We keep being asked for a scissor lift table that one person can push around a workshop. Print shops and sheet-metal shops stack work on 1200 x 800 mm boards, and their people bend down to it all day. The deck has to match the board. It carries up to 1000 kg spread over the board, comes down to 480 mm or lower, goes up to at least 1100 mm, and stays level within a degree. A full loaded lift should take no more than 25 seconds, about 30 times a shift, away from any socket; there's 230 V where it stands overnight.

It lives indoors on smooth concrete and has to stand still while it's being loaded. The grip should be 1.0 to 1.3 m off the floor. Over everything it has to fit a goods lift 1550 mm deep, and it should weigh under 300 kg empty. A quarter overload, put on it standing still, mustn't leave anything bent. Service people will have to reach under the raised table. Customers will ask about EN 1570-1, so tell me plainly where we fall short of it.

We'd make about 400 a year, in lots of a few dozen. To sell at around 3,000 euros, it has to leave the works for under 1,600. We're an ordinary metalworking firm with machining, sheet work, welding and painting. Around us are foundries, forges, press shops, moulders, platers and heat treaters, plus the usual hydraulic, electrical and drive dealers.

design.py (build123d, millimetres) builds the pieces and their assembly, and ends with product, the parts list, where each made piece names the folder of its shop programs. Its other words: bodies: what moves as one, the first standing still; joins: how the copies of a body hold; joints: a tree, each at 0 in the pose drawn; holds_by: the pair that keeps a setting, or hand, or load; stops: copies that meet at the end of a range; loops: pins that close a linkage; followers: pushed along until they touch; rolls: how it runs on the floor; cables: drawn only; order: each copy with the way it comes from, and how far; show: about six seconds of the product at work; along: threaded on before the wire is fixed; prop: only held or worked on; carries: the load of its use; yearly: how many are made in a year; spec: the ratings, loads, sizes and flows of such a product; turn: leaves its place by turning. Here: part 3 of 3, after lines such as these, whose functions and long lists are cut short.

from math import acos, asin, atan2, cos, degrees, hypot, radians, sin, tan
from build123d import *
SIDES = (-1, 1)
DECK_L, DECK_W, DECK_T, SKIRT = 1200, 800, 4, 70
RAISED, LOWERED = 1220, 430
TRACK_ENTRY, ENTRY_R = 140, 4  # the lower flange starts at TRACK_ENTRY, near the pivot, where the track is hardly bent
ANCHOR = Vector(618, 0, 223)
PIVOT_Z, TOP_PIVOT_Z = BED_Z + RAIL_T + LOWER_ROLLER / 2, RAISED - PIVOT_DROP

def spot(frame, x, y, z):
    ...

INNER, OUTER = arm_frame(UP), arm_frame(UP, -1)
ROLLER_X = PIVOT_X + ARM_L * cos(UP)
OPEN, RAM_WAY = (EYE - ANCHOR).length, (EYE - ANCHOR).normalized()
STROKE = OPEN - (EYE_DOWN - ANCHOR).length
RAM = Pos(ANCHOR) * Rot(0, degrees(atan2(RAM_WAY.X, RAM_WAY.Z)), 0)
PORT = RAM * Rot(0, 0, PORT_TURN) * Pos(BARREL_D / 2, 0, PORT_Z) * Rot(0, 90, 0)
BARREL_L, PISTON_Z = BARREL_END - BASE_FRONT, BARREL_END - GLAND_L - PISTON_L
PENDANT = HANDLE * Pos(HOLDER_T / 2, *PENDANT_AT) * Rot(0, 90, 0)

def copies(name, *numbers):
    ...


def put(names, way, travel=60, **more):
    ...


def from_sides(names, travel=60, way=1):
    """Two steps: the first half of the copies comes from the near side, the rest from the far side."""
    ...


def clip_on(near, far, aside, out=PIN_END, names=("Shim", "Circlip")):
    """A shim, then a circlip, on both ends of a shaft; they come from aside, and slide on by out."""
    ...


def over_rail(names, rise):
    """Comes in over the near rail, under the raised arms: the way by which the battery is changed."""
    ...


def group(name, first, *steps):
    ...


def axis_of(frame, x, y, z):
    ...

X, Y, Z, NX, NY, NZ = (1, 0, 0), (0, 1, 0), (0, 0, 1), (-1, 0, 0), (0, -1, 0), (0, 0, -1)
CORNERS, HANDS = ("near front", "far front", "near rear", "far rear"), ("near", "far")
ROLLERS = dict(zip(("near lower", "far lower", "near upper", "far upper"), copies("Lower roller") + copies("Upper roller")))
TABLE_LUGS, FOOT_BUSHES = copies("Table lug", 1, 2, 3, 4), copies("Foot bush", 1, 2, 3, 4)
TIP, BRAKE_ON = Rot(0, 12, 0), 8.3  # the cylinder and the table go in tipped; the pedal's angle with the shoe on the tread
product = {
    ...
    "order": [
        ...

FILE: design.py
        *[{"put": copies("Weld nut", *range(n, n + 4), *range(n + 8, n + 12)), "path": [(0, 0, 2), (0, side * 120, 0)]} for n, side in zip((1, 5), SIDES)],
        put(copies("Castor pad"), NZ), put(copies("Sill"), Z), put(["Cross member-1"], Z, 80), put(copies("Tie") + copies("Rail"), Z, 100),
        put(["Front plate-1"], NX), put(copies("Pivot lug"), Z, 100), put(copies("Cable clip"), NZ), put(["Ledge-1"], X), put(copies("Gusset"), X, 180),
        put(copies("Backing"), X, 90), put(["Ledge grommet-1"], Z, 20), put(["Beam grommet-1"], NX, 20), put(["Beam grommet-2"], X, 20),
        *[put([f"Fixed fork-{n}", f"Front wheel-{n}", f"Front tread-{n}"], NZ) for n in (1, 2)],
        *[step for n in (1, 2) for step in (
            put([f"{name}-{n}" for name in ("Swivel plate", "Swivel fork", "Brake pedal", "Rear wheel", "Rear tread")], NZ),
            group(f"guard {n}", [f"Toe guard-{2 * n - 1}"], put([f"Toe guard-{2 * n}"], Y)), put([f"@guard {n}"], NZ, 100))],

        put(copies("Axle bolt"), Y, 100), put(copies("Axle nut"), NY, 30),
        *[{"put": copies(bolt, *range(first, 9, 2)), "path": [(0, 0, -26), (0, side * 40, 0), (0, 0, -200)]}
          for bolt in ("Castor bolt", "Swivel bolt") for first, side in zip((1, 2), SIDES)],
        group("lid", ["Lid-1"], put(copies("Small nut", 7, 8) + copies("Hatch nut", 1, 2, 3, 4), NZ, 10), put(["Lid grommet-1"], Z, 20),
              put(["Limit switch-1", "Limit lever-1"], Z), put(copies("Switch screw"), Z)),
        put(["@lid"], Z, 120), put(copies("Lid screw", 1, 2, 3, 4), Z, 20),
        *[group(f"{name} roller", [copy], put([f"Bush-{n}"], Y, 30)) for n, (name, copy) in enumerate(ROLLERS.items(), 1)],
        group("outer frame", ["Axle tube-1", "Stop bar-1"], put(["Striker-1"], axis_of(OUTER, *Z)), *from_sides(copies("Outer arm")), *from_sides(copies("Stub axle")),
              put(["Prop rest-1"], Y), *from_sides(copies("Flanged bush", 3, 4)), put(["Prop-1"], Y, 80), put(["Prop circlip-1"], Y, 70),
              *from_sides(["@near lower roller", "@far lower roller"]), *clip_on(1, 2, (0, 0, -100), 6)),
        put(["@outer frame"], Z, 150, turn={"at": (ROLLER_X, 0, PIVOT_Z), "axis": Z, "angle": 40}),
        group("inner frame", ["Foot tube-1", "Centre tube-1", "Lift beam-1"], put(copies("Lift lug"), axis_of(INNER, 0.7, 0, 0.7), 100), *from_sides(copies("Inner arm")),
              *from_sides(copies("Centre boss")), *from_sides(copies("Upper axle"), way=-1), *from_sides(copies("Flanged bush")),
              *from_sides(FOOT_BUSHES[2:], 70), *from_sides(FOOT_BUSHES[:2], 40),
              *from_sides(["@near upper roller", "@far upper roller"], way=-1), *clip_on(3, 4, (0, 0, 100), -6)),
        put(["@inner frame"], Z, 1000), put(copies("Foot side shim"), Z, 150), put(["Lower shaft-1"], NY, 650),
        *clip_on(1, 2, (0, 0, 150), names=("Foot shim", "Foot circlip")),
        *[group(f"{hand} centre pin", [f"Centre pin-{n}"], put([f"Keeper-{n}"], (0, 2 * n - 3, 0))) for n, hand in enumerate(HANDS, 1)],
        put(copies("Side shim"), Z, 150), *from_sides(["@near centre pin", "@far centre pin"]), *from_sides(copies("Keeper screw")),
        group("gland", ["Gland-1"], put(["Wiper-1", "Breather-1"], RAM_WAY, 20)),
        group("piston", ["Piston-1"], put(["Piston seal-1"], -RAM_WAY, 20)),
        group("rod", ["Rod-1"], put(["Rod eye-1"], RAM_WAY), *from_sides(copies("Bush", 7, 8), 30), put(["@gland"], -RAM_WAY, 100),
              put(["O-ring-1"], -RAM_WAY, 40), put(["@piston"], -RAM_WAY), put(["Piston nut-1"], -RAM_WAY, 15)),
        group("cylinder", ["Cylinder base-1"], put(["Barrel-1"], RAM_WAY), *from_sides(copies("Bush", 5, 6), 30), put(["Cylinder elbow-1"], axis_of(PORT, *Z), 20),
              put(["@rod"], RAM_WAY, 100)),
        put(["@cylinder"], axis_of(TIP, *RAM_WAY), 750, turn={"at": ANCHOR, "axis": Y, "angle": TIP.orientation.Y}),
        {"put": ["Base pin-1"], "path": [(0, 125, 0), (0, 0, -100)]}, {"put": ["Rod pin-1"], "path": [(0, 105, 0), (-250, 0, 0)]},
        *clip_on(7, 8, (0, 0, -100)), *clip_on(9, 10, (-250, 0, 0)),
        group("table", ["Deck-1"], put(copies("Rib") + TABLE_LUGS, NZ, 80), put(["Near track-1", "Far track-1"], NZ, 80)),
        {"put": ["@table"], "turn": {"at": (ROLLER_X, 0, TOP_PIVOT_Z), "axis": Y, "angle": TIP.orientation.Y},
         "path": [axis_of(TIP, ROLLER_X - TRACK_ENTRY + 30, 0, 0), axis_of(TIP, 0, 0, 150)]},
        put(copies("Side shim", 3, 4), NZ, 100), put(["Upper shaft-1"], NY, 720), *clip_on(5, 6, (0, 0, -150)),
        group("pack", ["Power pack-1"], put(["Pack elbow-1"], NY, 20)),
        group("charger", ["Charger bracket-1"], put(copies("Bracket nut"), Y, 10), put(["Charger-1"], Y), put(["Housing screw-1"], NX, 15), put(["Housing screw-2"], X, 15)),
        *[group(f"clamp {n}", [f"Battery clamp-{n}"], put([f"Foam pad-{n}"], NZ, 20)) for n in (1, 2)],
        group("box", ["Box-1"], *from_sides(copies("Box nut", 1, 2, 3, 4), 10, -1), put(copies("Small nut", *range(1, 7)), Y, 10),
              put(["Cover-1", "Gauge-1"], NY), put(["@charger"], Y), put(copies("Small screw", *range(1, 7)) + copies("Panel screw"), NY, 15),
              put(["Isolator-1"], NY), put(copies("Flange screw"), Y, 25), put(copies("Flange nut"), NY, 15), put(["Isolator key-1"], Y, 30),
              put(copies("Floor strip"), X, 150), put(["Fuse-1", *copies("Floor strip", 3, 4)], NX, 260), put(["Charger fuse-1", "Control fuse-1"], Z, 180),
              put(copies("Panel screw", *range(3, 11)) + copies("Flange screw", *range(3, 9)), NZ, 25), put(copies("Flange nut", *range(3, 9)), Z, 20),
              put(["@pack"], Z, 180), put(copies("Pack bolt"), NZ, 25)),
        put(["@box"], NZ, 200), *from_sides(copies("Box screw", 1, 2, 3, 4), 20),
        over_rail(["Battery-1"], 260), over_rail(["@clamp 1", "@clamp 2"], 260), put(copies("Clamp screw"), NZ, 25), over_rail(copies("Clamp nut"), 260),
        over_rail(["Hatch-1"], 90), over_rail(copies("Lid screw", 5, 6, 7, 8), 90),
        group("handle", ["Handle-1"], put(copies("Handle foot"), NZ), put(["Pendant plate-1"], NY),
              put(["Pendant base-1", "Pendant cover-1", "Up button-1", "Down button-1", "Stop button-1"], axis_of(PENDANT, *Z)), put(copies("Housing screw", 3, 4), axis_of(PENDANT, *NZ), 15)),
        put(["@handle"], X, 100), put(copies("Handle bolt"), NZ, 30), put(["Load plate-1"], Z, 30),
    ],
    "show": [{"move": {"down button": 3}, "seconds": 0.2}, {"move": {"lift": -STROKE}, "seconds": 2}, {"move": {"down button": 0, "roll": -300}, "seconds": 1},
             {"move": {"near brake": BRAKE_ON, "far brake": BRAKE_ON, "up button": 3}, "seconds": 0.4}, {"move": {"lift": 0}, "seconds": 2.2},
             {"move": {"up button": 0}, "seconds": 0.2}],
    "carries": [{"on": ["Deck-1"], "newtons": 9810}],  # spread evenly over the deck
    "spec": {"size": [None, DECK_W, RAISED], "grams": 262000, "volts": 12, "watts": 800, "loads": [{"in": "Barrel-1", "bar": 195}],
             "work": [{"drive": "lift", "by": "fluid", "out": "lower pivot", "travel": 48}],
             "flows": [{"of": "hydraulic oil", "bar": 195, "in": spot(PORT, -58, 0, 13), "out": spot(RAM, 0, 0, PISTON_Z / 2), "bore": 4}]},
}
